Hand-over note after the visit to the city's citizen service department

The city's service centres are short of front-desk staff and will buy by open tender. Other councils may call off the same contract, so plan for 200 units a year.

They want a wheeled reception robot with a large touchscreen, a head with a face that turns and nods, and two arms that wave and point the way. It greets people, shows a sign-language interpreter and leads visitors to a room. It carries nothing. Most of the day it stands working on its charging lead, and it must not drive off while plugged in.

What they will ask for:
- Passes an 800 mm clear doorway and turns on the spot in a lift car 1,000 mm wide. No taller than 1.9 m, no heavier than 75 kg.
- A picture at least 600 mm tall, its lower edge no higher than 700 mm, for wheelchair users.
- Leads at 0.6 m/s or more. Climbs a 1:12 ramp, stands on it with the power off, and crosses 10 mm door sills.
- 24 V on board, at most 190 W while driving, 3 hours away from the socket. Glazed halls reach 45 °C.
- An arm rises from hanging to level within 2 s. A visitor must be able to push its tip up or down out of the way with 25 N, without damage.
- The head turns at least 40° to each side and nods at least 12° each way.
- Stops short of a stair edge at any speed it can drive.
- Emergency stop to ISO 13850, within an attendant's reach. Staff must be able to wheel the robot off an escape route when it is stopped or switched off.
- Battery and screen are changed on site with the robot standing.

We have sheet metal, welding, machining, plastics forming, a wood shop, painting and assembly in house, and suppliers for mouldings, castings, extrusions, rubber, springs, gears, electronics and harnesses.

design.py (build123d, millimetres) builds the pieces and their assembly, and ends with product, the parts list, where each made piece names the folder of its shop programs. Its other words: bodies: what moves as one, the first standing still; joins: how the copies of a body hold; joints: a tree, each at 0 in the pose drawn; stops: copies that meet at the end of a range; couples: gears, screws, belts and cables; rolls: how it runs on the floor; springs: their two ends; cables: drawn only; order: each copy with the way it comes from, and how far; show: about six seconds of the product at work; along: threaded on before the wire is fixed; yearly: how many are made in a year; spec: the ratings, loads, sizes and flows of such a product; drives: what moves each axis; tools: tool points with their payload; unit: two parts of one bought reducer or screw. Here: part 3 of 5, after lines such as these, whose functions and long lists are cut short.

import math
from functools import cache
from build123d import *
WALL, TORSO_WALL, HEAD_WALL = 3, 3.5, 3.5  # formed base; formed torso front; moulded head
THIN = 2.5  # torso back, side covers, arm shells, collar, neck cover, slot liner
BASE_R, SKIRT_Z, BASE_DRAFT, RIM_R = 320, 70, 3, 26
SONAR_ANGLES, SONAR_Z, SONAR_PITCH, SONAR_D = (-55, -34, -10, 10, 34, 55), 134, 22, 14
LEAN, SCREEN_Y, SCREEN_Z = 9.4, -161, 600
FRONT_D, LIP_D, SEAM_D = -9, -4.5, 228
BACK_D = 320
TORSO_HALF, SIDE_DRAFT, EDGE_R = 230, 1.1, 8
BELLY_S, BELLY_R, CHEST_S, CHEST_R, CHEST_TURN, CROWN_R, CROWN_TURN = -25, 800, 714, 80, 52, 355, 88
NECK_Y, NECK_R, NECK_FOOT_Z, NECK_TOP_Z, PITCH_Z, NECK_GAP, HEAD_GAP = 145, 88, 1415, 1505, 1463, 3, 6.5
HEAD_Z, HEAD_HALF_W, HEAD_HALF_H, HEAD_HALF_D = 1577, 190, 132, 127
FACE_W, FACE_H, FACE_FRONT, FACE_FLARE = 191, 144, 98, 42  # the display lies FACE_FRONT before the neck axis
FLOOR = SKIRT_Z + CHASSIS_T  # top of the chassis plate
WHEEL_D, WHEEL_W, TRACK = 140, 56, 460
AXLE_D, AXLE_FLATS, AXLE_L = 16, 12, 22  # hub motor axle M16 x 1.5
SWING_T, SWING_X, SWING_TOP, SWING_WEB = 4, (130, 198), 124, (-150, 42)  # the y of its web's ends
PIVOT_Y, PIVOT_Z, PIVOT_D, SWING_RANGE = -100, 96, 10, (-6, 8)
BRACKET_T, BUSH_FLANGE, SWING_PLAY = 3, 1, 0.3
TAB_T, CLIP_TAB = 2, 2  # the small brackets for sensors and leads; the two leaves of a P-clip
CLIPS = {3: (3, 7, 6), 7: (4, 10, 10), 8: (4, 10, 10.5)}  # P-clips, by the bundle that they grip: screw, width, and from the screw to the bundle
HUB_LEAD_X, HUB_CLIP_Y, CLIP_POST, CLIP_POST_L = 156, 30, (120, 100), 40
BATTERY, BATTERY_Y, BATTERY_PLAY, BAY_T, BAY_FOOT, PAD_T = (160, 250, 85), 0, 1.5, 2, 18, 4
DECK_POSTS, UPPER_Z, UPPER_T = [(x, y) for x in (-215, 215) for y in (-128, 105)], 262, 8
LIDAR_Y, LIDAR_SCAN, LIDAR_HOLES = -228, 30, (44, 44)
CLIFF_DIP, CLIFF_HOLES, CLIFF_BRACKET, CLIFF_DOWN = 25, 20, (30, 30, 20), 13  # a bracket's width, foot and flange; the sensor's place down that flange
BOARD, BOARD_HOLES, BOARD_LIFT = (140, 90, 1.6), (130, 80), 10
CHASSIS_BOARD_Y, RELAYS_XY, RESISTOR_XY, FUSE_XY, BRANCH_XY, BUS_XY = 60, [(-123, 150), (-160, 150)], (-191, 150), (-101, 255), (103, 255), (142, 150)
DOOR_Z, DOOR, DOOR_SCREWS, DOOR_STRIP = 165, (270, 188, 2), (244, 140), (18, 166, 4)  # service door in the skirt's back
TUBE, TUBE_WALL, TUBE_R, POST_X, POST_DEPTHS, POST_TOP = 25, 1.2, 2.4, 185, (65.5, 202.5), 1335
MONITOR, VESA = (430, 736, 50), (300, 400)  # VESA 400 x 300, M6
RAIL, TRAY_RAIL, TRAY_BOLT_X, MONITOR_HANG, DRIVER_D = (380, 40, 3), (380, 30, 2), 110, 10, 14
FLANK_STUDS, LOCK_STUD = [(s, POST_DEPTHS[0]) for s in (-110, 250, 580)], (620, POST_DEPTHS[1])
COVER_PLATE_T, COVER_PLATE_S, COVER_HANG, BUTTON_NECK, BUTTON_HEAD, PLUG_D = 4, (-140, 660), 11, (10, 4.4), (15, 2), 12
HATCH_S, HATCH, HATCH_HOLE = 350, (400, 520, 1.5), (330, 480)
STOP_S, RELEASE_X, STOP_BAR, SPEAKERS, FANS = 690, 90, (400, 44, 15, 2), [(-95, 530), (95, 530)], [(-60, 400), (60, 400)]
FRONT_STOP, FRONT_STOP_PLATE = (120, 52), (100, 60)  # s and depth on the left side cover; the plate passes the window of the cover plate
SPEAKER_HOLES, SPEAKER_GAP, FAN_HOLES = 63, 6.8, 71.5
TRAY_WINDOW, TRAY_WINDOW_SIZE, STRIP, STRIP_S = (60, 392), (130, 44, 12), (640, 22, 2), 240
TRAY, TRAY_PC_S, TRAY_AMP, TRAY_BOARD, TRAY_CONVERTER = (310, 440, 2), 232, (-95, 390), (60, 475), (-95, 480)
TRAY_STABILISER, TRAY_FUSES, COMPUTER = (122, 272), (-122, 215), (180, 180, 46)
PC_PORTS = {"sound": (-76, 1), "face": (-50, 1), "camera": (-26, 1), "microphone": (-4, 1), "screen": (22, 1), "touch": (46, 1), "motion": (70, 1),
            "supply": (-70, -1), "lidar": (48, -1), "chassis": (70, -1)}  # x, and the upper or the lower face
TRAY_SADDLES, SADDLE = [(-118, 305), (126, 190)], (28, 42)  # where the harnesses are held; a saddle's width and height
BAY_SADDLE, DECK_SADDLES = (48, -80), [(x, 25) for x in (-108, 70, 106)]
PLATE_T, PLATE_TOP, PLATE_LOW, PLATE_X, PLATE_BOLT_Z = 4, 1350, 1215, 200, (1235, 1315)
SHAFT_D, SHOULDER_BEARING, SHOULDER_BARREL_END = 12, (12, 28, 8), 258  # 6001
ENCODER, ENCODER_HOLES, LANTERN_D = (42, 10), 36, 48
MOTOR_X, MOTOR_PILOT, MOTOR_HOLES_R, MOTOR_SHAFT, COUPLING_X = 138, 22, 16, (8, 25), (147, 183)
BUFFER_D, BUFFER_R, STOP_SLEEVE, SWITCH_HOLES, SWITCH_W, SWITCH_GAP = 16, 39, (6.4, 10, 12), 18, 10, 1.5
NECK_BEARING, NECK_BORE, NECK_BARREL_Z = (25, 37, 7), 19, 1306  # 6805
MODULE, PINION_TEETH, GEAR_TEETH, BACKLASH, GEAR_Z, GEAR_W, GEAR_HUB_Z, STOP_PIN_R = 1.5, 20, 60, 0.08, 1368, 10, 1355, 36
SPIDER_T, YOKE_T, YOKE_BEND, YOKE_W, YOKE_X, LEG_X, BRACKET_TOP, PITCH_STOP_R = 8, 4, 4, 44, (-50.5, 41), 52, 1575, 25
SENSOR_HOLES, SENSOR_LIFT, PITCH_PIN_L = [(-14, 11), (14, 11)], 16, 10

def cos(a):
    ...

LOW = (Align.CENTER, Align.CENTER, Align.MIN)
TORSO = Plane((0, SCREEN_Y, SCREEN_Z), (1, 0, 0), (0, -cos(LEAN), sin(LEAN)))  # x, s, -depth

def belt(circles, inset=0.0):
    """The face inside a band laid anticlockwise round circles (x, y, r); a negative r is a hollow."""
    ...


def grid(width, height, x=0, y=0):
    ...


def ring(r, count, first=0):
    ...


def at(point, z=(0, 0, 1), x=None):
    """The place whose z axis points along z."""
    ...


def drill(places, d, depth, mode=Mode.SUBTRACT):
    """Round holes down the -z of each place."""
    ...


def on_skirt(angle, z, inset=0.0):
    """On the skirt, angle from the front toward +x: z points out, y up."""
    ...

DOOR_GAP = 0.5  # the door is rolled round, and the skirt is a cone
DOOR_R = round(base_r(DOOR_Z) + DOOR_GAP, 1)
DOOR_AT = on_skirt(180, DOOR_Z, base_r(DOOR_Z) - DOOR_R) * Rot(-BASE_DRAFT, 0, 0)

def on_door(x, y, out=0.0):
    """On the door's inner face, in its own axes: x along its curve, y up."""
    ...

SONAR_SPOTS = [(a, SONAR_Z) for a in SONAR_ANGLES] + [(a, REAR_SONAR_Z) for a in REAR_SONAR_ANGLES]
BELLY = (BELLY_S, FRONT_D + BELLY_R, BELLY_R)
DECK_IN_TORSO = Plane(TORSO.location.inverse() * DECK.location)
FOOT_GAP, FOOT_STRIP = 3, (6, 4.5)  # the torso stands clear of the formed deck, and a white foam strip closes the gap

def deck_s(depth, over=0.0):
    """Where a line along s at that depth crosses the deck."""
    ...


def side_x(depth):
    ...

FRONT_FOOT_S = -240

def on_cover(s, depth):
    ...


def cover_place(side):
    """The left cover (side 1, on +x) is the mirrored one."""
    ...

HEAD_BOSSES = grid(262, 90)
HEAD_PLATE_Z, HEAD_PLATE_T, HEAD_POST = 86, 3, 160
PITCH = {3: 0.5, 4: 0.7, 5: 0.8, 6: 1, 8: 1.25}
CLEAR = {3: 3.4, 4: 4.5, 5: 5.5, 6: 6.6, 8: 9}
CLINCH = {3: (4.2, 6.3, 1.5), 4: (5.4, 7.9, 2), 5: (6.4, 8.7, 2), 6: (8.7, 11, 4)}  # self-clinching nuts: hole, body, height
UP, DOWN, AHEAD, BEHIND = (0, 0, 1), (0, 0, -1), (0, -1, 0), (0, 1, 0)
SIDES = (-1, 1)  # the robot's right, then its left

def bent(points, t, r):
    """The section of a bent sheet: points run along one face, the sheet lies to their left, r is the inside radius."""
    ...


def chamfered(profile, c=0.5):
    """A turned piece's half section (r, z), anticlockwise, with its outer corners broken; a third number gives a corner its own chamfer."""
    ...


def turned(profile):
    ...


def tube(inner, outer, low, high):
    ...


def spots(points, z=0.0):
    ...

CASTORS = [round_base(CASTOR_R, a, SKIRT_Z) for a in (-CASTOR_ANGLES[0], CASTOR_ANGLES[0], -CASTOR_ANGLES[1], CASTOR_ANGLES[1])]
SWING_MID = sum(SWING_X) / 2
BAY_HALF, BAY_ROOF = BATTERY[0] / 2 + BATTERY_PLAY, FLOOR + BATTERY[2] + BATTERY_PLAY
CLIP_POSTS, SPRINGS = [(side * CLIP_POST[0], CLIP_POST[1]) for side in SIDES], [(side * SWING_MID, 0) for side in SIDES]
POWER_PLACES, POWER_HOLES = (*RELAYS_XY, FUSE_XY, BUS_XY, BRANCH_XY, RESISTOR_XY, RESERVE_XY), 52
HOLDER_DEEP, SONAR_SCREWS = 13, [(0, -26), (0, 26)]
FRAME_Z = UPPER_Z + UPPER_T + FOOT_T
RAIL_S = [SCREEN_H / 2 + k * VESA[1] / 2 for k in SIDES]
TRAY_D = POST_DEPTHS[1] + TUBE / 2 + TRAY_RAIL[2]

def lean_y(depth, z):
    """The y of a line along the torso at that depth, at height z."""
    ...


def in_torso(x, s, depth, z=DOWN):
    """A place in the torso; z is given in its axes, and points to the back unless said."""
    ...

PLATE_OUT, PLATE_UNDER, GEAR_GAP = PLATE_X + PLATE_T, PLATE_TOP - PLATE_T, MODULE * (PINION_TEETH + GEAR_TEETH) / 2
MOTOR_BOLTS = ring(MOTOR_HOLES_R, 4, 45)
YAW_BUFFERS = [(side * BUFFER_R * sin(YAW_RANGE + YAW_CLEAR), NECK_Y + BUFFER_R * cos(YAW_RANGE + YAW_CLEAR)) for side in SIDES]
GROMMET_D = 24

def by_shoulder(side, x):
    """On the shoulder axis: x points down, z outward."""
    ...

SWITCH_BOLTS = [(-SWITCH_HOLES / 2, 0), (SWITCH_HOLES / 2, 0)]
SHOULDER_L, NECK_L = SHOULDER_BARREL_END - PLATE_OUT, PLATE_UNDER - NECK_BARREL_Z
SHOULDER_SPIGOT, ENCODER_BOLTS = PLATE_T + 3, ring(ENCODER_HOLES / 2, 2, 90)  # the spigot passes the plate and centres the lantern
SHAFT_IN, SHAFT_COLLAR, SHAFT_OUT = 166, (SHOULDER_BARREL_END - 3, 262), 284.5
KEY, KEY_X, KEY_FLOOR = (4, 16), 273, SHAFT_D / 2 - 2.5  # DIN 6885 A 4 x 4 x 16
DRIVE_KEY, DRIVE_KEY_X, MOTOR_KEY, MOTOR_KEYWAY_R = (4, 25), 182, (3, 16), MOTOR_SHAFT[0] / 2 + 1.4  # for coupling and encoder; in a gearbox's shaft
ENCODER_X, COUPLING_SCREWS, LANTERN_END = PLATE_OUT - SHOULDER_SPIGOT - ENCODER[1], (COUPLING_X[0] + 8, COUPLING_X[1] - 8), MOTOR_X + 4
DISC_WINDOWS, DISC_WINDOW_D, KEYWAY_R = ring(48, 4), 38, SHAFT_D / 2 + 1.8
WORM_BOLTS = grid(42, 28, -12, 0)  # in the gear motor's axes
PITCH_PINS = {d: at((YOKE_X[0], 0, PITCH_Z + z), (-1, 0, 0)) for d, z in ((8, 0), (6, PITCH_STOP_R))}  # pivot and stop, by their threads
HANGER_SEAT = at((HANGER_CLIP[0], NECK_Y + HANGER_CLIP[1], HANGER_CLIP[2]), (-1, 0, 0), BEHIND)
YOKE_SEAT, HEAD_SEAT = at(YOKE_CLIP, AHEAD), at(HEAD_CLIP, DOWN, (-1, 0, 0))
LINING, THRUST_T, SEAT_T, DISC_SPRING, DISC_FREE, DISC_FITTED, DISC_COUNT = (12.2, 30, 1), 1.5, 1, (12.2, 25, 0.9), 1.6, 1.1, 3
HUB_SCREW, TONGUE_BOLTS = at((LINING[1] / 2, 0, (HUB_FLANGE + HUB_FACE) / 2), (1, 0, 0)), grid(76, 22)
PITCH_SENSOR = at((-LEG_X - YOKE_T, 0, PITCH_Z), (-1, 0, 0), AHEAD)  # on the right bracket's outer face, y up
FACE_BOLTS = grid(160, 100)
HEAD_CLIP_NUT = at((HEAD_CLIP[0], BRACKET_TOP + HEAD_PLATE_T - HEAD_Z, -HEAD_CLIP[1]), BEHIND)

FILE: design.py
def make_head_plate():
    """In the front shell's axes: it carries the display and both shells, and its tongue lies on the head brackets."""
    t, seat, half = HEAD_PLATE_T, BRACKET_TOP - HEAD_Z, LEG_X + YOKE_T
    with BuildPart() as plate:
        with BuildSketch(Plane.XY.offset(HEAD_PLATE_Z)):
            add(belt([(*HEAD_BOSSES[2], 9), (*HEAD_BOSSES[3], 9), (80, 52, 9), (-80, 52, 9), (*HEAD_BOSSES[1], 9), (*HEAD_BOSSES[0], 9), (-80, -52, 9),
                      (80, -52, 9)]))
            with Locations((0, seat + 10)):
                Rectangle(2 * (half + t), 80, align=(Align.CENTER, Align.MAX), mode=Mode.SUBTRACT)
        extrude(amount=-t)
        extrude(Plane.YZ * bent([(seat + 10, HEAD_PLATE_Z), (seat, HEAD_PLATE_Z), (seat, -19)], t, t), amount=half, both=True)
        drill(spots(HEAD_BOSSES, HEAD_PLATE_Z), CLEAR[4], t)
        drill(spots(FACE_BOLTS, HEAD_PLATE_Z), CLEAR[3], t)
        drill([at((x, seat + t, z), BEHIND) for x, z in TONGUE_BOLTS], CLEAR[4], t)
        drill([HEAD_CLIP_NUT], CLINCH[4][0], t)
    return plate.part


def make_board():
    with BuildPart() as board:
        with BuildSketch():
            RectangleRounded(*BOARD[:2], 3)
        extrude(amount=BOARD[2])
        drill(spots(grid(*BOARD_HOLES), BOARD[2]), 3.2, BOARD[2])
    return board.part


def make_chassis_board():
    return make_board()


def make_motion_board():
    return make_board()


# ---------------------------------------------------------------- standard parts
CAP = {3: (5.5, 2.5), 4: (7, 3), 5: (8.5, 4), 6: (10, 5), 8: (13, 6)}  # ISO 4762: head, key
BUTTON = {3: (5.7, 1.65, 2), 4: (7.6, 2.2, 2.5), 5: (9.5, 2.75, 3), 6: (10.5, 3.3, 4)}  # ISO 7380: head, height, key
NUT = {3: (5.5, 2.4), 6: (10, 5.2), 8: (13, 6.8), 16: (24, 14.8)}  # ISO 4032: flats, height
SHOULDER_SCREW = {6: (11, 13, 5.5, 4), 8: (13, 16, 7, 5)}  # ISO 7379, by thread: its length, head, head's height, key


def hexagon(flats, low, high):
    with BuildPart() as prism:
        with BuildSketch(Plane.XY.offset(low)):
            RegularPolygon(flats / 2, 6, major_radius=False)
        extrude(amount=high - low)
    return prism.part


def rod(d, low, high):
    return Solid.make_cylinder(d / 2, high - low, Plane.XY.offset(low))


def block(x, y, low, high, r=0):
    with BuildPart() as part:
        with BuildSketch(Plane.XY.offset(low)):
            RectangleRounded(x, y, r) if r else Rectangle(x, y)
        extrude(amount=high - low)
    return part.part


def unit(*solids, less=()):
    """A bought part's outside, from plain solids."""
    with BuildPart() as part:
        add(list(solids))
        if less:
            add(list(less), mode=Mode.SUBTRACT)
    return part.part


def bores(points, d, low, high):
    return [Pos(x, y) * rod(d, low, high) for x, y in points]


@cache
def make_cap_screw(d, length):
    head, key = CAP[d]
    return unit(turned([(0, -length), (d / 2 - 0.4, -length), (d / 2, 0.4 - length), (d / 2, 0), (head / 2, 0), (head / 2, d), (0, d)]),
                less=[hexagon(key, d * 0.45, d)])


@cache
def make_button_screw(d, length):
    head, high, key = BUTTON[d]
    section = [(0, -length), (d / 2 - 0.4, -length), (d / 2, 0.4 - length), (d / 2, 0), (head / 2, 0), (head / 2, high * 0.15), (head * 0.44, high * 0.45),
               (key * 0.62, high), (0, high)]
    return unit(turned(section), less=[hexagon(key, high * 0.35, high)])


@cache
def make_tapping_screw(d, length):
    section = [(0, -length), (d * 0.1, -length), (d / 2, d * 0.8 - length), (d / 2, 0), (d * 0.95, 0), (d * 0.95, d * 0.48), (d * 0.62, d * 0.83),
               (0, d * 0.83)]
    return unit(turned(section), less=[block(d, d / 4, d * 0.4, d), block(d / 4, d, d * 0.4, d)])


@cache
def make_set_screw(d, length):
    return unit(rod(d, -length, 0), less=[hexagon(d / 2, -d / 2, 0)])


def make_shoulder_screw(d, length):
    """Its shoulder bears on z = 0."""
    threaded, head, high, key = SHOULDER_SCREW[d]
    return unit(rod(d, -threaded, 0), rod(d + 1.97, 0, length), rod(head, length, length + high), less=[hexagon(key, length + high * 0.4, length + high)])


def make_nut(d):
    return unit(hexagon(NUT[d][0], 0, NUT[d][1]), less=[rod(d, 0, NUT[d][1])])


def make_ring(inner, outer, high):
    return unit(tube(inner, outer, 0, high))


def make_clinch_nut(d):
    shank, body, high = CLINCH[d]
    return unit(tube(d, body, 0, high), tube(d, shank, -0.9, 0))


def make_insert(d, length):
    return unit(tube(d, d + 1, -length, 0))


def make_standoff(d, flats, length, stud):
    return unit(hexagon(flats, 0, length), rod(d, -stud, 0), less=[rod(d, length - min(2.5 * d, length - 2), length)])


def make_flanged_bush(bore, length, flange):
    return unit(tube(bore + 0.06, bore + 2, BUSH_FLANGE - length, 0), tube(bore + 0.06, flange, 0, BUSH_FLANGE))


def make_circlip(inner, outer, high, gap):
    return unit(tube(inner, outer, 0, high), less=[Pos(outer / 2, 0) * block(outer, gap, 0, high)])


def make_lugged_clip(groove, t, band, lug, gap):
    """DIN 471; with band and lug negative, DIN 472."""
    hoop = lambda wide: tube(*sorted((groove, groove + 2 * wide)), 0, t)
    across, reach = (gap + abs(lug)) / 2, (groove + lug) / 2
    eyes = bores([(math.sqrt(reach**2 - across**2), k * across) for k in SIDES], abs(lug) / 2.2, 0, t)
    return unit(hoop(band), hoop(lug) & Pos(groove / 2, 0) * block(groove, gap + 2 * abs(lug), 0, t), less=[Pos(groove / 2, 0) * block(groove, gap, 0, t), *eyes])


def make_bearing_ring(bearing, outer):
    d, big, wide = bearing
    race = d + 0.32 * (big - d)
    near, far = (race / 2 + 0.05, big / 2) if outer else (d / 2, race / 2)
    return unit(turned(chamfered([(near, 0), (far, 0), (far, wide), (near, wide)], 0.3)))


def make_key(wide, long):
    with BuildPart() as key:
        with BuildSketch(Plane.YZ):
            SlotOverall(long, wide, rotation=90)
        extrude(amount=wide)
    return key.part


def keyway(wide, reach, low, high):
    return Pos(reach / 2, 0) * block(reach, wide, low, high)


def make_hole_plug():
    r = PLUG_D / 2 - 0.05
    section = [(0, 0), (r - 1, 0), (r - 1, -9.5), (r - 0.5, -9.5), (r + 0.37, -3.8), (r, -THIN), (r, 0), (7.75, 0), (7.75, 1.2), (0, 1.5)]
    return unit(turned(section), less=[Rot(0, 0, a) * block(2 * PLUG_D, 1.5, -9.5, -0.8) for a in (0, 90)])


def make_disc_spring():
    """As fitted."""
    inner, outer, t = DISC_SPRING
    return unit(turned([(outer / 2, 0), (outer / 2, t), (inner / 2, DISC_FITTED), (inner / 2, DISC_FITTED - t)]))


def make_grommet():
    r, under = GROMMET_D / 2, -PLATE_T
    return unit(turned([(r - 3, 2), (r - 3, under - 3), (r - 0.5, under - 3), (r + 1.2, under), (r, under), (r, 0), (r + 2.5, 0), (r + 2.5, 2)]))


def make_edge_trim():
    width, height, r = TRAY_WINDOW_SIZE
    frame = lambda grow, low, high: block(width + 2 * grow, height + 2 * grow, low, high, r + grow)
    return unit(frame(3, -1, TRAY[2] + 1), less=[frame(-1.5, -1, TRAY[2] + 1), frame(4, 0, TRAY[2]) - frame(0, 0, TRAY[2])])


def make_saddle():
    width, height = SADDLE
    hoop = lambda inset, half: at((0, 0, height / 2), BEHIND) * block(width - 2 * inset, height - 2 * inset, -half, half, 4 - inset)
    return unit(block(width, 20, 0, 1.5, 2), hoop(0, 2.5), less=[hoop(1.5, 3)])


def clip_eye(bundle):
    """The middle of a P-clip's loop, with the screw at the origin; the bundle runs along y."""
    return Pos(CLIPS[bundle][2], 0, bundle / 2 + CLIP_TAB / 2)


def make_p_clip(bundle):
    """Drawn shut on its bundle."""
    d, wide, reach = CLIPS[bundle]
    loop = lambda across, half: clip_eye(bundle) * Rot(90, 0, 0) * rod(across, -half, half)
    return unit(Pos((reach - wide / 2) / 2, 0) * block(reach + wide / 2, wide, 0, CLIP_TAB), loop(bundle + CLIP_TAB, wide / 2),
                less=[loop(bundle + 0.1, wide), rod(d + 0.3, 0, CLIP_TAB)])


def make_foot_strip():
    """Drawn free, on the deck: it runs under the edge of the torso front, and across under the back."""
    wide, high = FOOT_STRIP
    nose = BELLY[1] - math.sqrt(BELLY_R**2 - (FRONT_FOOT_S - BELLY_S) ** 2)
    feet = [(side_x(d) - EDGE_R, DECK_IN_TORSO.to_local_coords(Vector(0, deck_s(d, FOOT_GAP), -d)).Y) for d in (nose + EDGE_R, SEAM_D + 8)]
    outline = [(side * x, y, EDGE_R) for side in (1, -1) for x, y in feet[::side]]
    with BuildPart() as strip:
        with BuildSketch():
            add(belt(outline, 0.5))
            add(belt(outline, 0.5 + wide), mode=Mode.SUBTRACT)
        extrude(amount=high)
    return strip.part


# ---------------------------------------------------------------- bought units
HUB_SHOULDER = SWING_X[1] - TRACK / 2  # hub motor: z runs outward from the tyre's middle


def make_hub_stator():
    axle = rod(AXLE_D, HUB_SHOULDER - AXLE_L, HUB_SHOULDER) & block(AXLE_D, AXLE_FLATS, -80, 0)
    brake = rod(80, 16, 24)
    return unit(axle, rod(24, HUB_SHOULDER, -16), rod(96, -16, 16), brake, less=[rod(7.5, HUB_SHOULDER - AXLE_L, HUB_SHOULDER)])


def make_hub_rotor():
    half = WHEEL_W / 2
    return unit(turned([(12.05, -half), (56, -half), (56, half), (0, half), (0, 24.2), (40.2, 24.2), (40.2, 16.2), (48.5, 16.2), (48.5, -16.2),
                        (12.05, -16.2)]))


def make_hub_tyre():
    with BuildPart() as tyre:
        add(tube(112, WHEEL_D, -WHEEL_W / 2 + 2, WHEEL_W / 2 - 2))
        fillet(tyre.edges().filter_by(GeomType.CIRCLE).group_by(SortBy.RADIUS)[-1], 8)
    return tyre.part


BATTERY_PLUG, BATTERY_END = (-64, 60), BATTERY_Y + BATTERY[1] / 2  # x and height of the socket in its rear face


def make_battery():
    rear = at((0, BATTERY[1] / 2, 0), BEHIND)
    with BuildPart() as pack:
        Box(*BATTERY, align=LOW)
        fillet(pack.edges(), 4)
        add(rear * Pos(0, -28) * (block(110, 16, 0, 30) - block(94, 18, 0, 24)))  # handle
        add(rear * Pos(BATTERY_PLUG[0], -BATTERY_PLUG[1]) * block(22, 11, 0, 16, 3))  # XT90 socket
    return pack.part


def make_bay_lining():
    """Drawn free: it takes up the battery's play."""
    return unit(block(200, 20, 0, BATTERY_PLAY + 0.5))


def make_battery_pad():
    """Drawn free: it is squeezed by 30%."""
    return unit(block(80, 24, 0, PAD_T * 1.4))


def make_flanged_box(x, y, high, pitch, hole):
    """A module with two ears along its x."""
    return unit(block(x, y, 0, high, 2), block(pitch + 10, 14, 0, 3, 3), less=bores([(-pitch / 2, 0), (pitch / 2, 0)], hole, 0, 3))


def make_cliff_sensor():
    """It looks along z."""
    return unit(block(12, 10, 0, 7, 1), block(CLIFF_HOLES + 8, 10, 0, 3, 2), less=bores([(k * CLIFF_HOLES / 2, 0) for k in SIDES], CLEAR[3], 0, 3))


def make_lidar():
    return unit(rod(70, 0, 21), rod(60, 21, 23), turned([(0, 23), (34, 23), (34, 38), (31, 41), (0, 41)]), less=bores(grid(*LIDAR_HOLES), 3, 0, 7))


def make_sonar():
    barrels = bores([(0, k * SONAR_PITCH / 2) for k in SIDES], SONAR_D, 0, HOLDER_DEEP - 1)
    return unit(block(20, 40, -9, 0, 2), block(14, 60, -2, 0, 3), *barrels, less=bores(SONAR_SCREWS, 3.2, -2, 0))


def make_push_switch():
    return unit(rod(22, -22, 0), turned([(0, 0), (12.5, 0), (12, 2.2), (9, 2.2), (9, 4), (0, 4.5)]))


def make_charge_socket():
    return unit(rod(21, -16, 0), rod(26, 0, 2), rod(21, 2, 11), less=[tube(16, 17.5, 3, 11), *bores(ring(4, 3, 90), 3, 2, 11)])


def make_panel_nut(d, flats, high):
    return unit(hexagon(flats, 0, high), less=[rod(d, 0, high)])


def make_monitor():
    """Its glass lies on z = 0."""
    return unit(block(*MONITOR[:2], -22, -3, 6), block(MONITOR[0] - 70, MONITOR[1] - 190, -MONITOR[2], -22, 6),
                less=bores(grid(*VESA), 6, -MONITOR[2], 14 - MONITOR[2]))


def make_monitor_glass():
    return unit(block(MONITOR[0] - 4, MONITOR[1] - 4, -3, 0, 4))


def make_computer():
    width, length, high = COMPUTER
    sockets = [Pos(x, -end * length / 2) * block(14, 16, high / 2 - 3, high / 2 + 3) for x, end in PC_PORTS.values()]
    ribs = [Pos(x, 0) * block(4, 150, high - 4, high) for x in range(-70, 71, 14)]
    return unit(block(width, length, 0, high, 6), less=[*bores(grid(100, 100), 4, 0, 9), *sockets, *ribs])


def make_fan():
    struts = [Rot(0, 0, a) * block(78, 4, -3, 0) for a in (45, 135)]
    blades = [Rot(0, 0, 360 * k / 7) * Pos(26, 0, -14) * Rot(35, 0, 0) * block(21, 20, -0.5, 0.5) for k in range(7)]
    return unit(block(80, 80, -25, 0, 4) - rod(76.4, -25, 0), rod(35, -23, 0), *struts, *blades, less=bores(grid(FAN_HOLES, FAN_HOLES), 3.8, -25, 0))


NEMA_BOLTS = grid(31, 31)  # NEMA 17


def make_gearbox_case():
    """Its output face lies on z = 0, the stepper's face on z = -42."""
    rooms = [rod(MOTOR_SHAFT[0] + 0.06, -14, 2), rod(12.2, -40, -14), rod(MOTOR_PILOT + 0.05, -42, -39.8)]
    return unit(rod(42, -42, 0), rod(MOTOR_PILOT, 0, 2), block(42.3, 42.3, -42, -34, 3),
                less=[*rooms, *bores(MOTOR_BOLTS, 4, -9, 0), *bores(NEMA_BOLTS, 3, -42, -34)])


def make_gearbox_sun():
    return unit(rod(12, -34, -14.1), less=[rod(5, -34, -18)])


def make_stepper_stator():
    return unit(block(42.3, 42.3, -82, -42, 5), rod(MOTOR_PILOT, -42, -40), less=[rod(5.06, -81, -40), rod(26.3, -74, -50), *bores(NEMA_BOLTS, 3.2, -82, -42)])


def make_brake_stepper_stator():
    return unit(make_stepper_stator(), rod(37, -108, -82))


def make_stepper_rotor():
    return unit(rod(5, -80.9, -18), rod(26, -73.9, -50.1))


def make_flatted_shaft(low, high, flat):
    """8 across, with its flat toward +x."""
    return unit(rod(8, low, high), rod(8, low, low + 2), less=[Pos(4, 0) * block(2, 8, high - flat, high)])


def make_gearbox_shaft():
    """With its key, toward +x."""
    d, length = MOTOR_SHAFT
    return unit(rod(d, -13.9, length), Pos(d / 2 - 1.8, 0, length - 1 - MOTOR_KEY[1] / 2) * make_key(*MOTOR_KEY))


def make_slip_coupling():
    low, high = COUPLING_X
    keyways = [keyway(MOTOR_KEY[0], MOTOR_KEYWAY_R, low, SHAFT_IN - 1), keyway(KEY[0], KEYWAY_R, SHAFT_IN - 1, high)]
    return unit(tube(MOTOR_SHAFT[0], 32, low, SHAFT_IN - 1), tube(SHAFT_D, 32, SHAFT_IN - 1, high),
                less=[tube(29, 33, 163, 165), *keyways, *(at((0, 0, z), (1, 0, 0)) * rod(4, 0, 16) for z in COUPLING_SCREWS)])


def make_encoder_case():
    d, high = ENCODER
    return unit(tube(20, d, 0, high), less=[rod(24.2, 1.4, high - 1.4), *bores(ENCODER_BOLTS, CLEAR[3], 0, high), Pos(d / 2, 0) * block(8, 7, 1, 5)])


def make_encoder_hub():
    return unit(tube(SHAFT_D, 19.8, 0, ENCODER[1]), tube(SHAFT_D, 24, 1.5, ENCODER[1] - 1.5), less=[keyway(KEY[0], KEYWAY_R, 0, ENCODER[1])])


def make_pitch_sensor():
    """Its chip looks down on the magnet."""
    return unit(Pos(0, 4) * block(36, 24, 0, 1.6, 2), block(5, 4, -1, 0), Pos(-13, -2) * block(10, 8, 1.6, 6), less=bores(SENSOR_HOLES, 3.2, 0, 1.6))


def make_home_switch():
    return unit(block(26, SWITCH_W, 0, 12, 1), less=bores(SWITCH_BOLTS, 3.2, 0, 12))


def make_worm_motor():
    can = at((-41, 0, -16.5), (-1, 0, 0))
    return unit(Pos(-12, 0) * block(58, 40, -33, 0, 3), can * rod(31.5, 0, 52), rod(13, 0, 1),
                less=[rod(8.06, -25, 1), *bores(WORM_BOLTS, 4, -7, 0)])


def make_face_display():
    return unit(block(204, 156, HEAD_PLATE_Z, FACE_FRONT - 2.2, 8), less=bores(FACE_BOLTS, 3, HEAD_PLATE_Z, HEAD_PLATE_Z + 6))


def make_capsule(d, length):
    return unit(rod(d - 0.1, -length, 0))


# ---------------------------------------------------------------- catalogue units: castor, stop button, rivet nut, loudspeaker
SWIVEL_CASTOR_PLATE_D = 50  # wheel diameter
SWIVEL_CASTOR_PLATE_W = 20  # tread width
SWIVEL_CASTOR_PLATE_H = 70  # total height, floor to plate top
SWIVEL_CASTOR_PLATE_PL = 60  # plate length
SWIVEL_CASTOR_PLATE_PW = 60  # plate width
SWIVEL_CASTOR_PLATE_PT = 2  # plate thickness
SWIVEL_CASTOR_PLATE_HX = 48  # bolt holes apart, along the plate's length

SWIVEL_CASTOR_PLATE_HY = 48  # bolt holes apart, along its width
SWIVEL_CASTOR_PLATE_HOLE = 6.2  # bolt hole
SWIVEL_CASTOR_PLATE_OFF = 23  # axle behind the swivel axis
SWIVEL_CASTOR_PLATE_HUB = 25  # hub length, between the fork's legs
SWIVEL_CASTOR_PLATE_AXLE = 6  # axle bolt
SWIVEL_CASTOR_PLATE_T = 2  # fork sheet thickness
SWIVEL_CASTOR_PLATE_RACE = 40  # diameter of the swivel bearing
SWIVEL_CASTOR_PLATE_RH = 8  # height of the swivel bearing


def make_swivel_castor_plate_plate():
    with BuildPart() as plate:
        with Locations((0, 0, -SWIVEL_CASTOR_PLATE_PT / 2)):
            Box(SWIVEL_CASTOR_PLATE_PL, SWIVEL_CASTOR_PLATE_PW, SWIVEL_CASTOR_PLATE_PT)
        fillet(plate.edges().filter_by(Axis.Z), 2.5 * SWIVEL_CASTOR_PLATE_PT)
        with GridLocations(SWIVEL_CASTOR_PLATE_HX, SWIVEL_CASTOR_PLATE_HY, 2, 2):
            Hole(SWIVEL_CASTOR_PLATE_HOLE / 2)
        with Locations((0, 0, -SWIVEL_CASTOR_PLATE_PT)):  # upper ball race
            Cone(0.36 * SWIVEL_CASTOR_PLATE_RACE, 0.46 * SWIVEL_CASTOR_PLATE_RACE, 0.45 * SWIVEL_CASTOR_PLATE_RH, rotation=(180, 0, 0), align=(Align.CENTER, Align.CENTER, Align.MIN))
        floor = SWIVEL_CASTOR_PLATE_PT + SWIVEL_CASTOR_PLATE_RH + SWIVEL_CASTOR_PLATE_T
        with Locations((0, 0, -floor / 2 - 0.2)):  # king pin, riveted under the fork
            Cylinder(SWIVEL_CASTOR_PLATE_AXLE / 2 + 1, floor + 0.4 - SWIVEL_CASTOR_PLATE_PT)
        with Locations((0, 0, -floor - 0.2)):
            Cone(0.8 * SWIVEL_CASTOR_PLATE_AXLE + 1, 0.6 * SWIVEL_CASTOR_PLATE_AXLE, 0.3 * SWIVEL_CASTOR_PLATE_AXLE, rotation=(180, 0, 0), align=(Align.CENTER, Align.CENTER, Align.MIN))
        Cylinder(0.8 * SWIVEL_CASTOR_PLATE_AXLE, SWIVEL_CASTOR_PLATE_PT, mode=Mode.SUBTRACT)  # the pin's head lies sunk in the plate
    return plate.part


def make_swivel_castor_plate_fork():
    top, axle = -SWIVEL_CASTOR_PLATE_PT - SWIVEL_CASTOR_PLATE_RH, SWIVEL_CASTOR_PLATE_D / 2 - SWIVEL_CASTOR_PLATE_H
    with BuildPart() as fork:
        with BuildSketch(Plane.YZ):  # bent sheet: a crown and two legs
            with Locations((0, top - SWIVEL_CASTOR_PLATE_H)):
                RectangleRounded(SWIVEL_CASTOR_PLATE_HUB + 2 * SWIVEL_CASTOR_PLATE_T, 2 * SWIVEL_CASTOR_PLATE_H, 2.5 * SWIVEL_CASTOR_PLATE_T)
                RectangleRounded(SWIVEL_CASTOR_PLATE_HUB, 2 * SWIVEL_CASTOR_PLATE_H - 2 * SWIVEL_CASTOR_PLATE_T, 1.5 * SWIVEL_CASTOR_PLATE_T, mode=Mode.SUBTRACT)
        extrude(amount=2 * SWIVEL_CASTOR_PLATE_D, both=True)
        with BuildSketch(Plane.XZ):  # outline from the side
            with Locations((-SWIVEL_CASTOR_PLATE_OFF, axle)):
                Circle(1.3 * SWIVEL_CASTOR_PLATE_AXLE)
            with Locations((0, top - SWIVEL_CASTOR_PLATE_RH / 2)):
                Rectangle(SWIVEL_CASTOR_PLATE_RACE, SWIVEL_CASTOR_PLATE_RH)
            make_hull()
        extrude(amount=SWIVEL_CASTOR_PLATE_D, both=True, mode=Mode.INTERSECT)
        with Locations((0, 0, top)):  # lower ball race
            Cone(SWIVEL_CASTOR_PLATE_RACE / 2, 0.46 * SWIVEL_CASTOR_PLATE_RACE, 0.5 * SWIVEL_CASTOR_PLATE_RH, align=(Align.CENTER, Align.CENTER, Align.MIN))
        with Locations((0, 0, top)):
            Cylinder(SWIVEL_CASTOR_PLATE_AXLE / 2 + 1.1, 3 * SWIVEL_CASTOR_PLATE_RH, mode=Mode.SUBTRACT)
        with Locations(Location((-SWIVEL_CASTOR_PLATE_OFF, 0, axle), (90, 0, 0))):
            Cylinder(SWIVEL_CASTOR_PLATE_AXLE / 2, SWIVEL_CASTOR_PLATE_HUB + 2 * SWIVEL_CASTOR_PLATE_T + 1.6 * SWIVEL_CASTOR_PLATE_AXLE)
        for side in (-1, 1):  # bolt head and nut
            with BuildSketch(Plane((-SWIVEL_CASTOR_PLATE_OFF, side * (SWIVEL_CASTOR_PLATE_HUB / 2 + SWIVEL_CASTOR_PLATE_T), axle), (1, 0, 0), (0, side, 0))):
                RegularPolygon(0.8 * SWIVEL_CASTOR_PLATE_AXLE, 6, major_radius=False)
            extrude(amount=0.65 * SWIVEL_CASTOR_PLATE_AXLE)
    return fork.part


def make_swivel_castor_plate_wheel():
    with BuildPart() as wheel:
        with Locations(Location((-SWIVEL_CASTOR_PLATE_OFF, 0, SWIVEL_CASTOR_PLATE_D / 2 - SWIVEL_CASTOR_PLATE_H), (90, 0, 0))):
            Cylinder(SWIVEL_CASTOR_PLATE_D / 2, SWIVEL_CASTOR_PLATE_W)
        fillet(wheel.edges().filter_by(GeomType.CIRCLE), 0.16 * SWIVEL_CASTOR_PLATE_W)
        for side in (-1, 1):
            with Locations(Location((-SWIVEL_CASTOR_PLATE_OFF, side * SWIVEL_CASTOR_PLATE_W / 2, SWIVEL_CASTOR_PLATE_D / 2 - SWIVEL_CASTOR_PLATE_H), (90, 0, 0))):
                Cylinder(0.38 * SWIVEL_CASTOR_PLATE_D, 0.06 * SWIVEL_CASTOR_PLATE_W, mode=Mode.SUBTRACT)  # the rim lies in from the tread
                Cylinder(0.33 * SWIVEL_CASTOR_PLATE_D, 0.6 * SWIVEL_CASTOR_PLATE_W, mode=Mode.SUBTRACT)
        with Locations(Location((-SWIVEL_CASTOR_PLATE_OFF, 0, SWIVEL_CASTOR_PLATE_D / 2 - SWIVEL_CASTOR_PLATE_H), (90, 0, 0))):
            Cylinder(0.9 * SWIVEL_CASTOR_PLATE_AXLE + 2, SWIVEL_CASTOR_PLATE_HUB - 0.4)
            Cylinder(SWIVEL_CASTOR_PLATE_AXLE / 2 + 0.1, 2 * SWIVEL_CASTOR_PLATE_HUB, mode=Mode.SUBTRACT)
    return wheel.part


EMERGENCY_STOP_D = 22  # threaded body in the hole
EMERGENCY_STOP_COLLAR = 29.5  # collar diameter
EMERGENCY_STOP_COLLAR_H = 11  # collar height
EMERGENCY_STOP_HEAD = 40  # mushroom head diameter
EMERGENCY_STOP_HEAD_H = 19  # head height
EMERGENCY_STOP_RISE = 39  # head's top above the panel, without a key
EMERGENCY_STOP_TRAVEL = 5  # travel to the latch
EMERGENCY_STOP_KEY_D = 0  # lock barrel in the head, 0 for twist release
EMERGENCY_STOP_PANEL = 2  # panel thickness that it is drawn for
EMERGENCY_STOP_MAX_PANEL = 5  # thickest panel
EMERGENCY_STOP_NUT = 29  # fixing ring diameter
EMERGENCY_STOP_NUT_H = 6  # fixing ring height
EMERGENCY_STOP_DEEP = 47  # depth behind the panel's front, without solder tabs
EMERGENCY_STOP_BLOCK_W = 10  # width of one contact block
EMERGENCY_STOP_BLOCK_L = 38  # length of the contact blocks
EMERGENCY_STOP_BLOCKS = 2  # contact blocks side by side
EMERGENCY_STOP_SCREW = 5.5  # head of a terminal screw, turned from behind (0: solder tabs)
EMERGENCY_STOP_TERM_W = 0  # solder tab's width (0: screw terminals)
EMERGENCY_STOP_TERM_T = 0  # solder tab's thickness
EMERGENCY_STOP_TERM_L = 0  # solder tab's length


def make_emergency_stop_body():
    with BuildPart() as body:
        Cylinder(EMERGENCY_STOP_COLLAR / 2, EMERGENCY_STOP_COLLAR_H, align=(Align.CENTER, Align.CENTER, Align.MIN))
        fillet(body.edges().group_by(Axis.Z)[-1], 1.2)
        Cylinder(EMERGENCY_STOP_D / 2, EMERGENCY_STOP_MAX_PANEL + EMERGENCY_STOP_NUT_H + 2, rotation=(180, 0, 0), align=(Align.CENTER, Align.CENTER, Align.MIN))
        with Locations((0, 0, EMERGENCY_STOP_COLLAR_H)):
            Cylinder(0.41 * EMERGENCY_STOP_D + 0.15, 2 * EMERGENCY_STOP_TRAVEL + 2, mode=Mode.SUBTRACT)  # the head's stem slides here
    return body.part


def make_emergency_stop_head():
    with BuildPart() as head:
        with Locations((0, 0, EMERGENCY_STOP_RISE - EMERGENCY_STOP_HEAD_H / 2)):
            Cylinder(EMERGENCY_STOP_HEAD / 2, EMERGENCY_STOP_HEAD_H)
        fillet(head.edges().group_by(Axis.Z)[-1], 0.5 * EMERGENCY_STOP_HEAD_H)
        fillet(head.edges().group_by(Axis.Z)[0], 1.5)
        with Locations((0, 0, EMERGENCY_STOP_COLLAR_H - 0.8)):
            Cylinder(0.41 * EMERGENCY_STOP_D, EMERGENCY_STOP_RISE - EMERGENCY_STOP_COLLAR_H - 2, align=(Align.CENTER, Align.CENTER, Align.MIN))
        if EMERGENCY_STOP_KEY_D:
            with Locations((0, 0, EMERGENCY_STOP_RISE - 1)):
                Cylinder(EMERGENCY_STOP_KEY_D / 2, 5, align=(Align.CENTER, Align.CENTER, Align.MIN))
            with Locations((0, 0, EMERGENCY_STOP_RISE + 4)):
                Box(2, 0.55 * EMERGENCY_STOP_KEY_D, 6, mode=Mode.SUBTRACT)  # keyway
        else:
            with BuildSketch(Plane.XY.offset(EMERGENCY_STOP_RISE)):  # arrows that show the way to turn
                for a in (0, 120, 240):
                    SlotArc(CenterArc((0, 0), 0.19 * EMERGENCY_STOP_HEAD, a, 60), 0.035 * EMERGENCY_STOP_HEAD)
                    with Locations(Location((0.19 * EMERGENCY_STOP_HEAD * math.cos(math.radians(a)), 0.19 * EMERGENCY_STOP_HEAD * math.sin(math.radians(a)), 0), (0, 0, a + 30))):
                        RegularPolygon(0.07 * EMERGENCY_STOP_HEAD, 3)
            extrude(amount=-0.7, mode=Mode.SUBTRACT)
    return head.part


def make_emergency_stop_nut():
    with BuildPart() as nut:
        with Locations((0, 0, -EMERGENCY_STOP_PANEL - EMERGENCY_STOP_NUT_H / 2)):
            Cylinder(EMERGENCY_STOP_NUT / 2, EMERGENCY_STOP_NUT_H)
            with PolarLocations(EMERGENCY_STOP_NUT / 2, 12):
                Cylinder(0.05 * EMERGENCY_STOP_NUT, EMERGENCY_STOP_NUT_H, mode=Mode.SUBTRACT)
            Cylinder(EMERGENCY_STOP_D / 2, EMERGENCY_STOP_NUT_H, mode=Mode.SUBTRACT)
    return nut.part


def make_emergency_stop_contacts():
    top = -EMERGENCY_STOP_MAX_PANEL - EMERGENCY_STOP_NUT_H - 2
    with BuildPart() as contacts:
        with Locations((0, 0, top - 3)):
            Box(EMERGENCY_STOP_COLLAR, EMERGENCY_STOP_COLLAR, 6)  # coupling on the body's end
        fillet(contacts.edges().filter_by(Axis.Z), 2)
        with Locations((0, 0, (top - 6 - EMERGENCY_STOP_DEEP) / 2)):
            with GridLocations(EMERGENCY_STOP_BLOCK_W, 0, EMERGENCY_STOP_BLOCKS, 1):
                Box(EMERGENCY_STOP_BLOCK_W - 0.3, EMERGENCY_STOP_BLOCK_L, EMERGENCY_STOP_DEEP + top - 6)
        if EMERGENCY_STOP_SCREW:
            with GridLocations(EMERGENCY_STOP_BLOCK_W, EMERGENCY_STOP_BLOCK_L, EMERGENCY_STOP_BLOCKS, 2):
                with Locations((0, 0, 8 - EMERGENCY_STOP_DEEP)):
                    Box(4.5, 12, 4.5, mode=Mode.SUBTRACT)  # the wire goes in at the block's end
            with GridLocations(EMERGENCY_STOP_BLOCK_W, EMERGENCY_STOP_BLOCK_L - 10, EMERGENCY_STOP_BLOCKS, 2):
                with Locations((0, 0, -EMERGENCY_STOP_DEEP)):
                    Cylinder(EMERGENCY_STOP_SCREW / 2 + 0.5, 6, mode=Mode.SUBTRACT)
                with Locations((0, 0, 2.2 - EMERGENCY_STOP_DEEP)):
                    Cylinder(EMERGENCY_STOP_SCREW / 2, 2.4)  # terminal screw, sunk
                with Locations((0, 0, 1 - EMERGENCY_STOP_DEEP)):
                    Box(EMERGENCY_STOP_SCREW, 1, 1.6, mode=Mode.SUBTRACT)
        else:
            with Locations((0, 0, -EMERGENCY_STOP_DEEP - EMERGENCY_STOP_TERM_L / 2)):
                with GridLocations(EMERGENCY_STOP_BLOCK_W, EMERGENCY_STOP_BLOCK_L - 1.6 * EMERGENCY_STOP_TERM_W, EMERGENCY_STOP_BLOCKS, 2):
                    Box(EMERGENCY_STOP_TERM_W, EMERGENCY_STOP_TERM_T, EMERGENCY_STOP_TERM_L)
    return contacts.part


RIVET_NUT_D = 6  # thread
RIVET_NUT_BODY = 8.9  # body diameter
RIVET_NUT_HEAD = 13  # head diameter
RIVET_NUT_HT = 1.5  # head thickness
RIVET_NUT_L = 15.5  # whole length before setting
RIVET_NUT_TL = 6.5  # threaded length, at the far end
RIVET_NUT_NECK = 7.2  # bore of the thin-walled neck


def make_rivet_nut_nut():
    with BuildPart() as nut:
        Cylinder(RIVET_NUT_HEAD / 2, RIVET_NUT_HT, align=(Align.CENTER, Align.CENTER, Align.MIN))
        Cylinder(RIVET_NUT_BODY / 2, RIVET_NUT_L - RIVET_NUT_HT, align=(Align.CENTER, Align.CENTER, Align.MAX))
        chamfer(nut.faces().sort_by(Axis.Z)[0].edges(), 0.4)
        with Locations((0, 0, (RIVET_NUT_HT - RIVET_NUT_L) / 2 - 0.3)):
            with PolarLocations(RIVET_NUT_BODY / 2, 24):  # straight knurl
                Box(0.3, 0.06 * RIVET_NUT_BODY, RIVET_NUT_L - RIVET_NUT_HT - 0.6, mode=Mode.SUBTRACT)
        Cylinder(RIVET_NUT_D / 2, 3 * RIVET_NUT_L, mode=Mode.SUBTRACT)
        with Locations((0, 0, RIVET_NUT_HT - RIVET_NUT_L + RIVET_NUT_TL)):  # the neck that folds
            Cylinder(RIVET_NUT_NECK / 2, RIVET_NUT_L, align=(Align.CENTER, Align.CENTER, Align.MIN), mode=Mode.SUBTRACT)
    return nut.part


SPEAKER_FRAME_W = 78  # frame's width, both ways
SPEAKER_FRAME_DEEP = 34  # depth behind the flange
SPEAKER_FRAME_CUT = 73  # cut-out
SPEAKER_FRAME_PITCH = 63  # between the screw holes, both ways
SPEAKER_FRAME_HOLE = 4  # screw hole
SPEAKER_FRAME_TRAY = 20  # basket depth
SPEAKER_FRAME_MAG = 50  # magnet diameter
SPEAKER_FRAME_MAG_T = 8  # magnet thickness
SPEAKER_FRAME_MAG_ID = 22  # magnet's hole
SPEAKER_FRAME_PLATE = 3  # thickness of each steel plate at the magnet


def make_speaker_frame_frame():
    a, b = SPEAKER_FRAME_CUT / 2 - 1.5, min(SPEAKER_FRAME_MAG / 2 + 3, SPEAKER_FRAME_CUT / 2 - 2)
    with BuildPart() as frame:
        with BuildSketch(Plane.XZ):  # 0.8 mm sheet, pressed to a bowl
            with BuildLine():
                Polyline((0, -SPEAKER_FRAME_TRAY), (b, -SPEAKER_FRAME_TRAY), (a + 0.9, 0), (a + 0.9, 0.8), (a, 0.8), (b - 0.9, -SPEAKER_FRAME_TRAY + 0.8), (0, -SPEAKER_FRAME_TRAY + 0.8), close=True)
            make_face()
        revolve(axis=Axis.Z)
        with PolarLocations((a + b) / 2, 4):
            with Locations((0, 0, -SPEAKER_FRAME_TRAY * 0.48)):
                Box(12, SPEAKER_FRAME_CUT * 0.42, SPEAKER_FRAME_TRAY * 0.5, mode=Mode.SUBTRACT)  # windows behind the cone
        with BuildSketch():
            with BuildSketch(mode=Mode.PRIVATE) as rounds:
                Circle(SPEAKER_FRAME_W / 2)
                with GridLocations(SPEAKER_FRAME_PITCH, SPEAKER_FRAME_PITCH, 2, 2):
                    Circle(SPEAKER_FRAME_HOLE)
            make_hull(rounds.sketch.edges())
            Circle(a, mode=Mode.SUBTRACT)
            with GridLocations(SPEAKER_FRAME_PITCH, SPEAKER_FRAME_PITCH, 2, 2):
                Circle(SPEAKER_FRAME_HOLE / 2, mode=Mode.SUBTRACT)
        extrude(amount=0.8)
        with Locations((0, 0, -SPEAKER_FRAME_TRAY), (0, 0, -SPEAKER_FRAME_TRAY - SPEAKER_FRAME_PLATE - SPEAKER_FRAME_MAG_T)):
            Cylinder(SPEAKER_FRAME_MAG / 2 - 1, SPEAKER_FRAME_PLATE, align=(Align.CENTER, Align.CENTER, Align.MAX))
        with Locations((0, 0, -SPEAKER_FRAME_TRAY)):
            Cylinder(SPEAKER_FRAME_MAG_ID / 2 - 2, SPEAKER_FRAME_DEEP - SPEAKER_FRAME_TRAY, align=(Align.CENTER, Align.CENTER, Align.MAX))  # the pole
    return frame.part


def make_speaker_frame_magnet():
    with BuildPart() as magnet:
        with Locations((0, 0, -SPEAKER_FRAME_TRAY - SPEAKER_FRAME_PLATE)):
            Cylinder(SPEAKER_FRAME_MAG / 2, SPEAKER_FRAME_MAG_T, align=(Align.CENTER, Align.CENTER, Align.MAX))
            Cylinder(SPEAKER_FRAME_MAG_ID / 2, SPEAKER_FRAME_MAG_T, align=(Align.CENTER, Align.CENTER, Align.MAX), mode=Mode.SUBTRACT)
        chamfer(magnet.edges().filter_by(GeomType.CIRCLE), 0.5)
    return magnet.part


def make_speaker_frame_cone():
    a, c, low, roll = SPEAKER_FRAME_CUT / 2 - 1.5, SPEAKER_FRAME_MAG_ID / 2 - 1.4, -SPEAKER_FRAME_TRAY + 2.5, 0.08 * SPEAKER_FRAME_W
    with BuildPart() as cone:
        with BuildSketch(Plane.XZ):  # edge, half-round roll, cone and dust cap: one curve drawn twice, 0.4 mm apart
            with BuildLine():
                for z in (0.8, 1.2):
                    Line((a + 1.5, z), (a - 0.5, z))
                    ThreePointArc((a - 0.5, z), (a - 0.5 - roll / 2, z + 0.35 * roll), (a - 0.5 - roll, z))
                    Line((a - 0.5 - roll, z), (c, low + z))
                    ThreePointArc((c, low + z), (c / 2, low + z + 0.26 * c), (0, low + z + 0.35 * c))
                Line((a + 1.5, 0.8), (a + 1.5, 1.2))
                Line((0, low + 0.35 * c + 0.8), (0, low + 0.35 * c + 1.2))
            make_face()
        revolve(axis=Axis.Z)
        with BuildSketch(Plane.XY.offset(0.8)):  # the card ring that holds the edge down
            Circle(SPEAKER_FRAME_W / 2 - 0.5)
            Circle(a + 0.5, mode=Mode.SUBTRACT)
            with GridLocations(SPEAKER_FRAME_PITCH, SPEAKER_FRAME_PITCH, 2, 2):
                Circle(SPEAKER_FRAME_HOLE, mode=Mode.SUBTRACT)
        extrude(amount=1.2)
    return cone.part


def make_speaker_frame_terminals():
    inner = SPEAKER_FRAME_MAG / 2 - 0.9
    long = min(SPEAKER_FRAME_CUT / 2 - 0.8, SPEAKER_FRAME_MAG / 2 + 8) - inner  # so that the tags pass the cut-out
    with BuildPart() as terminals:
        with Locations((0, -inner, -SPEAKER_FRAME_TRAY)):
            Box(10, 2.8, 1, align=(Align.CENTER, Align.MAX, Align.MAX))  # fibre board under the bowl's floor
        with Locations((-3, -inner, -SPEAKER_FRAME_TRAY - 1), (3, -inner, -SPEAKER_FRAME_TRAY - 1)):
            Box(2.4, long, 0.5, align=(Align.CENTER, Align.MAX, Align.MAX))
    return terminals.part


# ---------------------------------------------------------------- where each copy stands
FLIP = Rot(180, 0, 0)
NECK = Pos(0, NECK_Y)
YAW_MOTOR = Pos(0, NECK_Y - GEAR_GAP, PLATE_UNDER)
STEPPERS, STEPPER_RATIO = [*(by_shoulder(side, MOTOR_X) for side in SIDES), YAW_MOTOR], 20
PINION = Pos(0, NECK_Y - GEAR_GAP) * Rot(0, 0, -180 / PINION_TEETH)
FORK_TURNS = (-90, 180, 16, 82)
CASTOR_AXLE = at((-SWIVEL_CASTOR_PLATE_OFF, 0, SWIVEL_CASTOR_PLATE_D / 2 - SKIRT_Z), BEHIND)
FORKS = [castor * Rot(0, 0, turn) for castor, turn in zip(CASTORS, FORK_TURNS)]
WHEELS = [at((side * TRACK / 2, 0, WHEEL_D / 2), (side, 0, 0), UP) for side in SIDES]
SONARS = [on_skirt(a, z, HOLDER_DEEP) for a, z in SONAR_SPOTS]
POWER_UNITS = [Pos(x, y, FLOOR) * Rot(0, 0, 90) for x, y in POWER_PLACES]
PIVOT_BRACKETS = [Pos(side * SWING_MID, PIVOT_Y, FLOOR) for side in SIDES]
STRIP_TILT = (1 - cos(math.degrees(DOOR_SCREWS[0] / 2 / DOOR_R))) * BASE_DRAFT  # each door strip follows the cone
DOOR_STRIPS = [DOOR_AT * on_door(side * DOOR_SCREWS[0] / 2, 0, -WALL - DOOR_GAP - 0.15) * Rot(-STRIP_TILT, 0, 0) * FLIP for side in SIDES]
RAILS, TRAY_RAILS = ([in_torso(0, s, d) for s in RAIL_S] for d in (MONITOR[2], TRAY_D - TRAY_RAIL[2]))
FRAME_POSTS, REAR_POSTS = ([Pos(side * POST_X, lean_y(d, FRAME_Z), FRAME_Z) * Rot(-LEAN, 0, 0) for side in SIDES] for d in POST_DEPTHS)
TRAY_FACE = TORSO.location * Pos(0, 0, -TRAY_D - TRAY[2])
HATCH_FACE = TORSO.location * Pos(0, 0, -BACK_D - HATCH[2])
SHAFTS = [by_shoulder(side, 0) for side in SIDES]  # x toward the keys
COVER_FRAMES = [cover_place(-1), cover_place(1) * FLIP * Pos(0, 0, -COVER_PLATE_T)]
PITCH_AXLE = NECK * at((0, 0, PITCH_Z), (1, 0, 0), DOWN)
CHASSIS_BOARD = Pos(0, CHASSIS_BOARD_Y, BAY_ROOF + BOARD_LIFT)
MOTION_BOARD = in_torso(*TRAY_BOARD, TRAY_D + TRAY[2] + BOARD_LIFT)


def axial(side, x):
    return SHAFTS[side > 0] * Pos(0, 0, x)


def on_tray(x, s, lift=0.0):
    return in_torso(x, s, TRAY_D + TRAY[2] + lift)


def pivot(side, x, out=1):
    return at((side * x, PIVOT_Y, PIVOT_Z), (side * out, 0, 0), UP)


def bearing_places(housing, bearing, length):
    return [housing, housing * Pos(0, 0, length - 3 - bearing[2])]


NECK_HOUSING_AT = NECK * Pos(0, 0, PLATE_UNDER) * FLIP
SHOULDER_BEARINGS = [p for side in SIDES for p in bearing_places(by_shoulder(side, PLATE_OUT), SHOULDER_BEARING, SHOULDER_L)]
NECK_BEARINGS = bearing_places(NECK_HOUSING_AT, NECK_BEARING, NECK_L)
STOP_SLEEVES = [*spots(YAW_BUFFERS, PLATE_TOP), NECK * Pos(0, STOP_PIN_R, GEAR_Z) * FLIP]  # two buffers, and the striker under the gear
BUTTONS = [in_torso(side * side_x(d + BUTTON_NECK[0] / 2), s, d, (side, 0, 0)) for side in SIDES for s, d in FLANK_STUDS]
LOCK_SEAT = side_x(LOCK_STUD[1] + BUTTON[5][0] / 2) + COVER_PLATE_T
SADDLES = {"tray": [on_tray(*p) for p in TRAY_SADDLES],
           "bay": [Pos(side * BAY_SADDLE[0], BAY_SADDLE[1], BAY_ROOF + BAY_T) for side in SIDES], "deck": [p * FLIP for p in spots(DECK_SADDLES, UPPER_Z)]}
SHIM_T = PLATE_X - POST_X - TUBE / 2 - RIVET_NUT_HT
STOP_BUTTON, RELEASE_BUTTON = (in_torso(x, STOP_S, BACK_D) for x in (0, RELEASE_X))
FRONT_STOP_BUTTON = cover_place(1) * on_cover(FRONT_STOP[0], -FRONT_STOP[1])
STOP_BUTTONS = [STOP_BUTTON, FRONT_STOP_BUTTON]
SPRING_CUPS = [*spots(SPRINGS, SWING_TOP), *(p * FLIP for p in spots(SPRINGS, UPPER_Z))]
ARM_CLIPS = [at((side * (HUB_LEAD_X - CLIPS[7][2]), HUB_CLIP_Y, SWING_TOP - SWING_T), DOWN, (side, 0, 0)) for side in SIDES]
POST_CLIPS = [at((x, y, FLOOR + CLIP_POST_L), UP, AHEAD) for x, y in CLIP_POSTS]
LEAD_CLIPS, NECK_CLIPS = [*ARM_CLIPS, *POST_CLIPS, NECK * HEAD_SEAT], [HANGER_SEAT, NECK * YOKE_SEAT]
SENSOR_SEATS = [NECK * PITCH_SENSOR * p for p in spots(SENSOR_HOLES, SENSOR_LIFT + 1.6)]
SENSOR_CLIP = SENSOR_SEATS[1] * Rot(0, 0, 90)
ON_HATCH = [in_torso(x, s, BACK_D) for x, s in SPEAKERS + FANS]
SPEAKER_FRAMES = [place * Pos(0, 0, -SPEAKER_GAP) for place in ON_HATCH[:2]]
SPEAKER_BOLTS = [place * p for place in ON_HATCH[:2] for p in spots(grid(SPEAKER_HOLES, SPEAKER_HOLES))]


def made(shape, places, material, finish, **words):
    return shape, places, dict(material=material, finish=finish, **words)


def bought(name, shape, places, finish=None, material=None, grams=None, threads=None, **words):
    given = dict(finish=finish, material=material, grams=grams, threads=threads)
    return shape, places, dict(bought=name, **{k: v for k, v in given.items() if v}, **words)


def thread(male, d, start, end, pitch=None):
    return {"male": male, "d": d, "pitch": pitch or PITCH[d], "from": list(start), "to": list(end)}


def tapped(points, d, start, end):
    return [thread(False, d, (x, y, start), (x, y, end)) for x, y in points]


def cap(d, length, places):
    return bought(f"ISO4762 M{d}x{length}", lambda: make_cap_screw(d, length), places)


def button(d, length, places, finish=None):
    return bought(f"ISO7380 M{d}x{length}", lambda: make_button_screw(d, length), places, finish)


def grub(d, length, places):
    return bought(f"ISO4026 M{d}x{length}", lambda: make_set_screw(d, length), places)


def clinch(d, places):
    return bought(f"CLINCH M{d}", lambda: make_clinch_nut(d), places)


def p_clip(bundle, places):
    return bought(f"nylon P-clip for {bundle} mm, hole for M{CLIPS[bundle][0]}", lambda: make_p_clip(bundle), places, "black plastic", "PA6", round(bundle / 8, 1))


def shoulder_screw(d, length):
    return bought(f"shoulder screw {d + 2} x {length}, M{d}, ISO 7379, 12.9", lambda: make_shoulder_screw(d, length), [NECK * PITCH_PINS[d]], "blackened steel",
                  "steel", {6: 11, 8: 20}[d],
                  [thread(True, d, (0, 0, 0), (0, 0, -SHOULDER_SCREW[d][0]))])
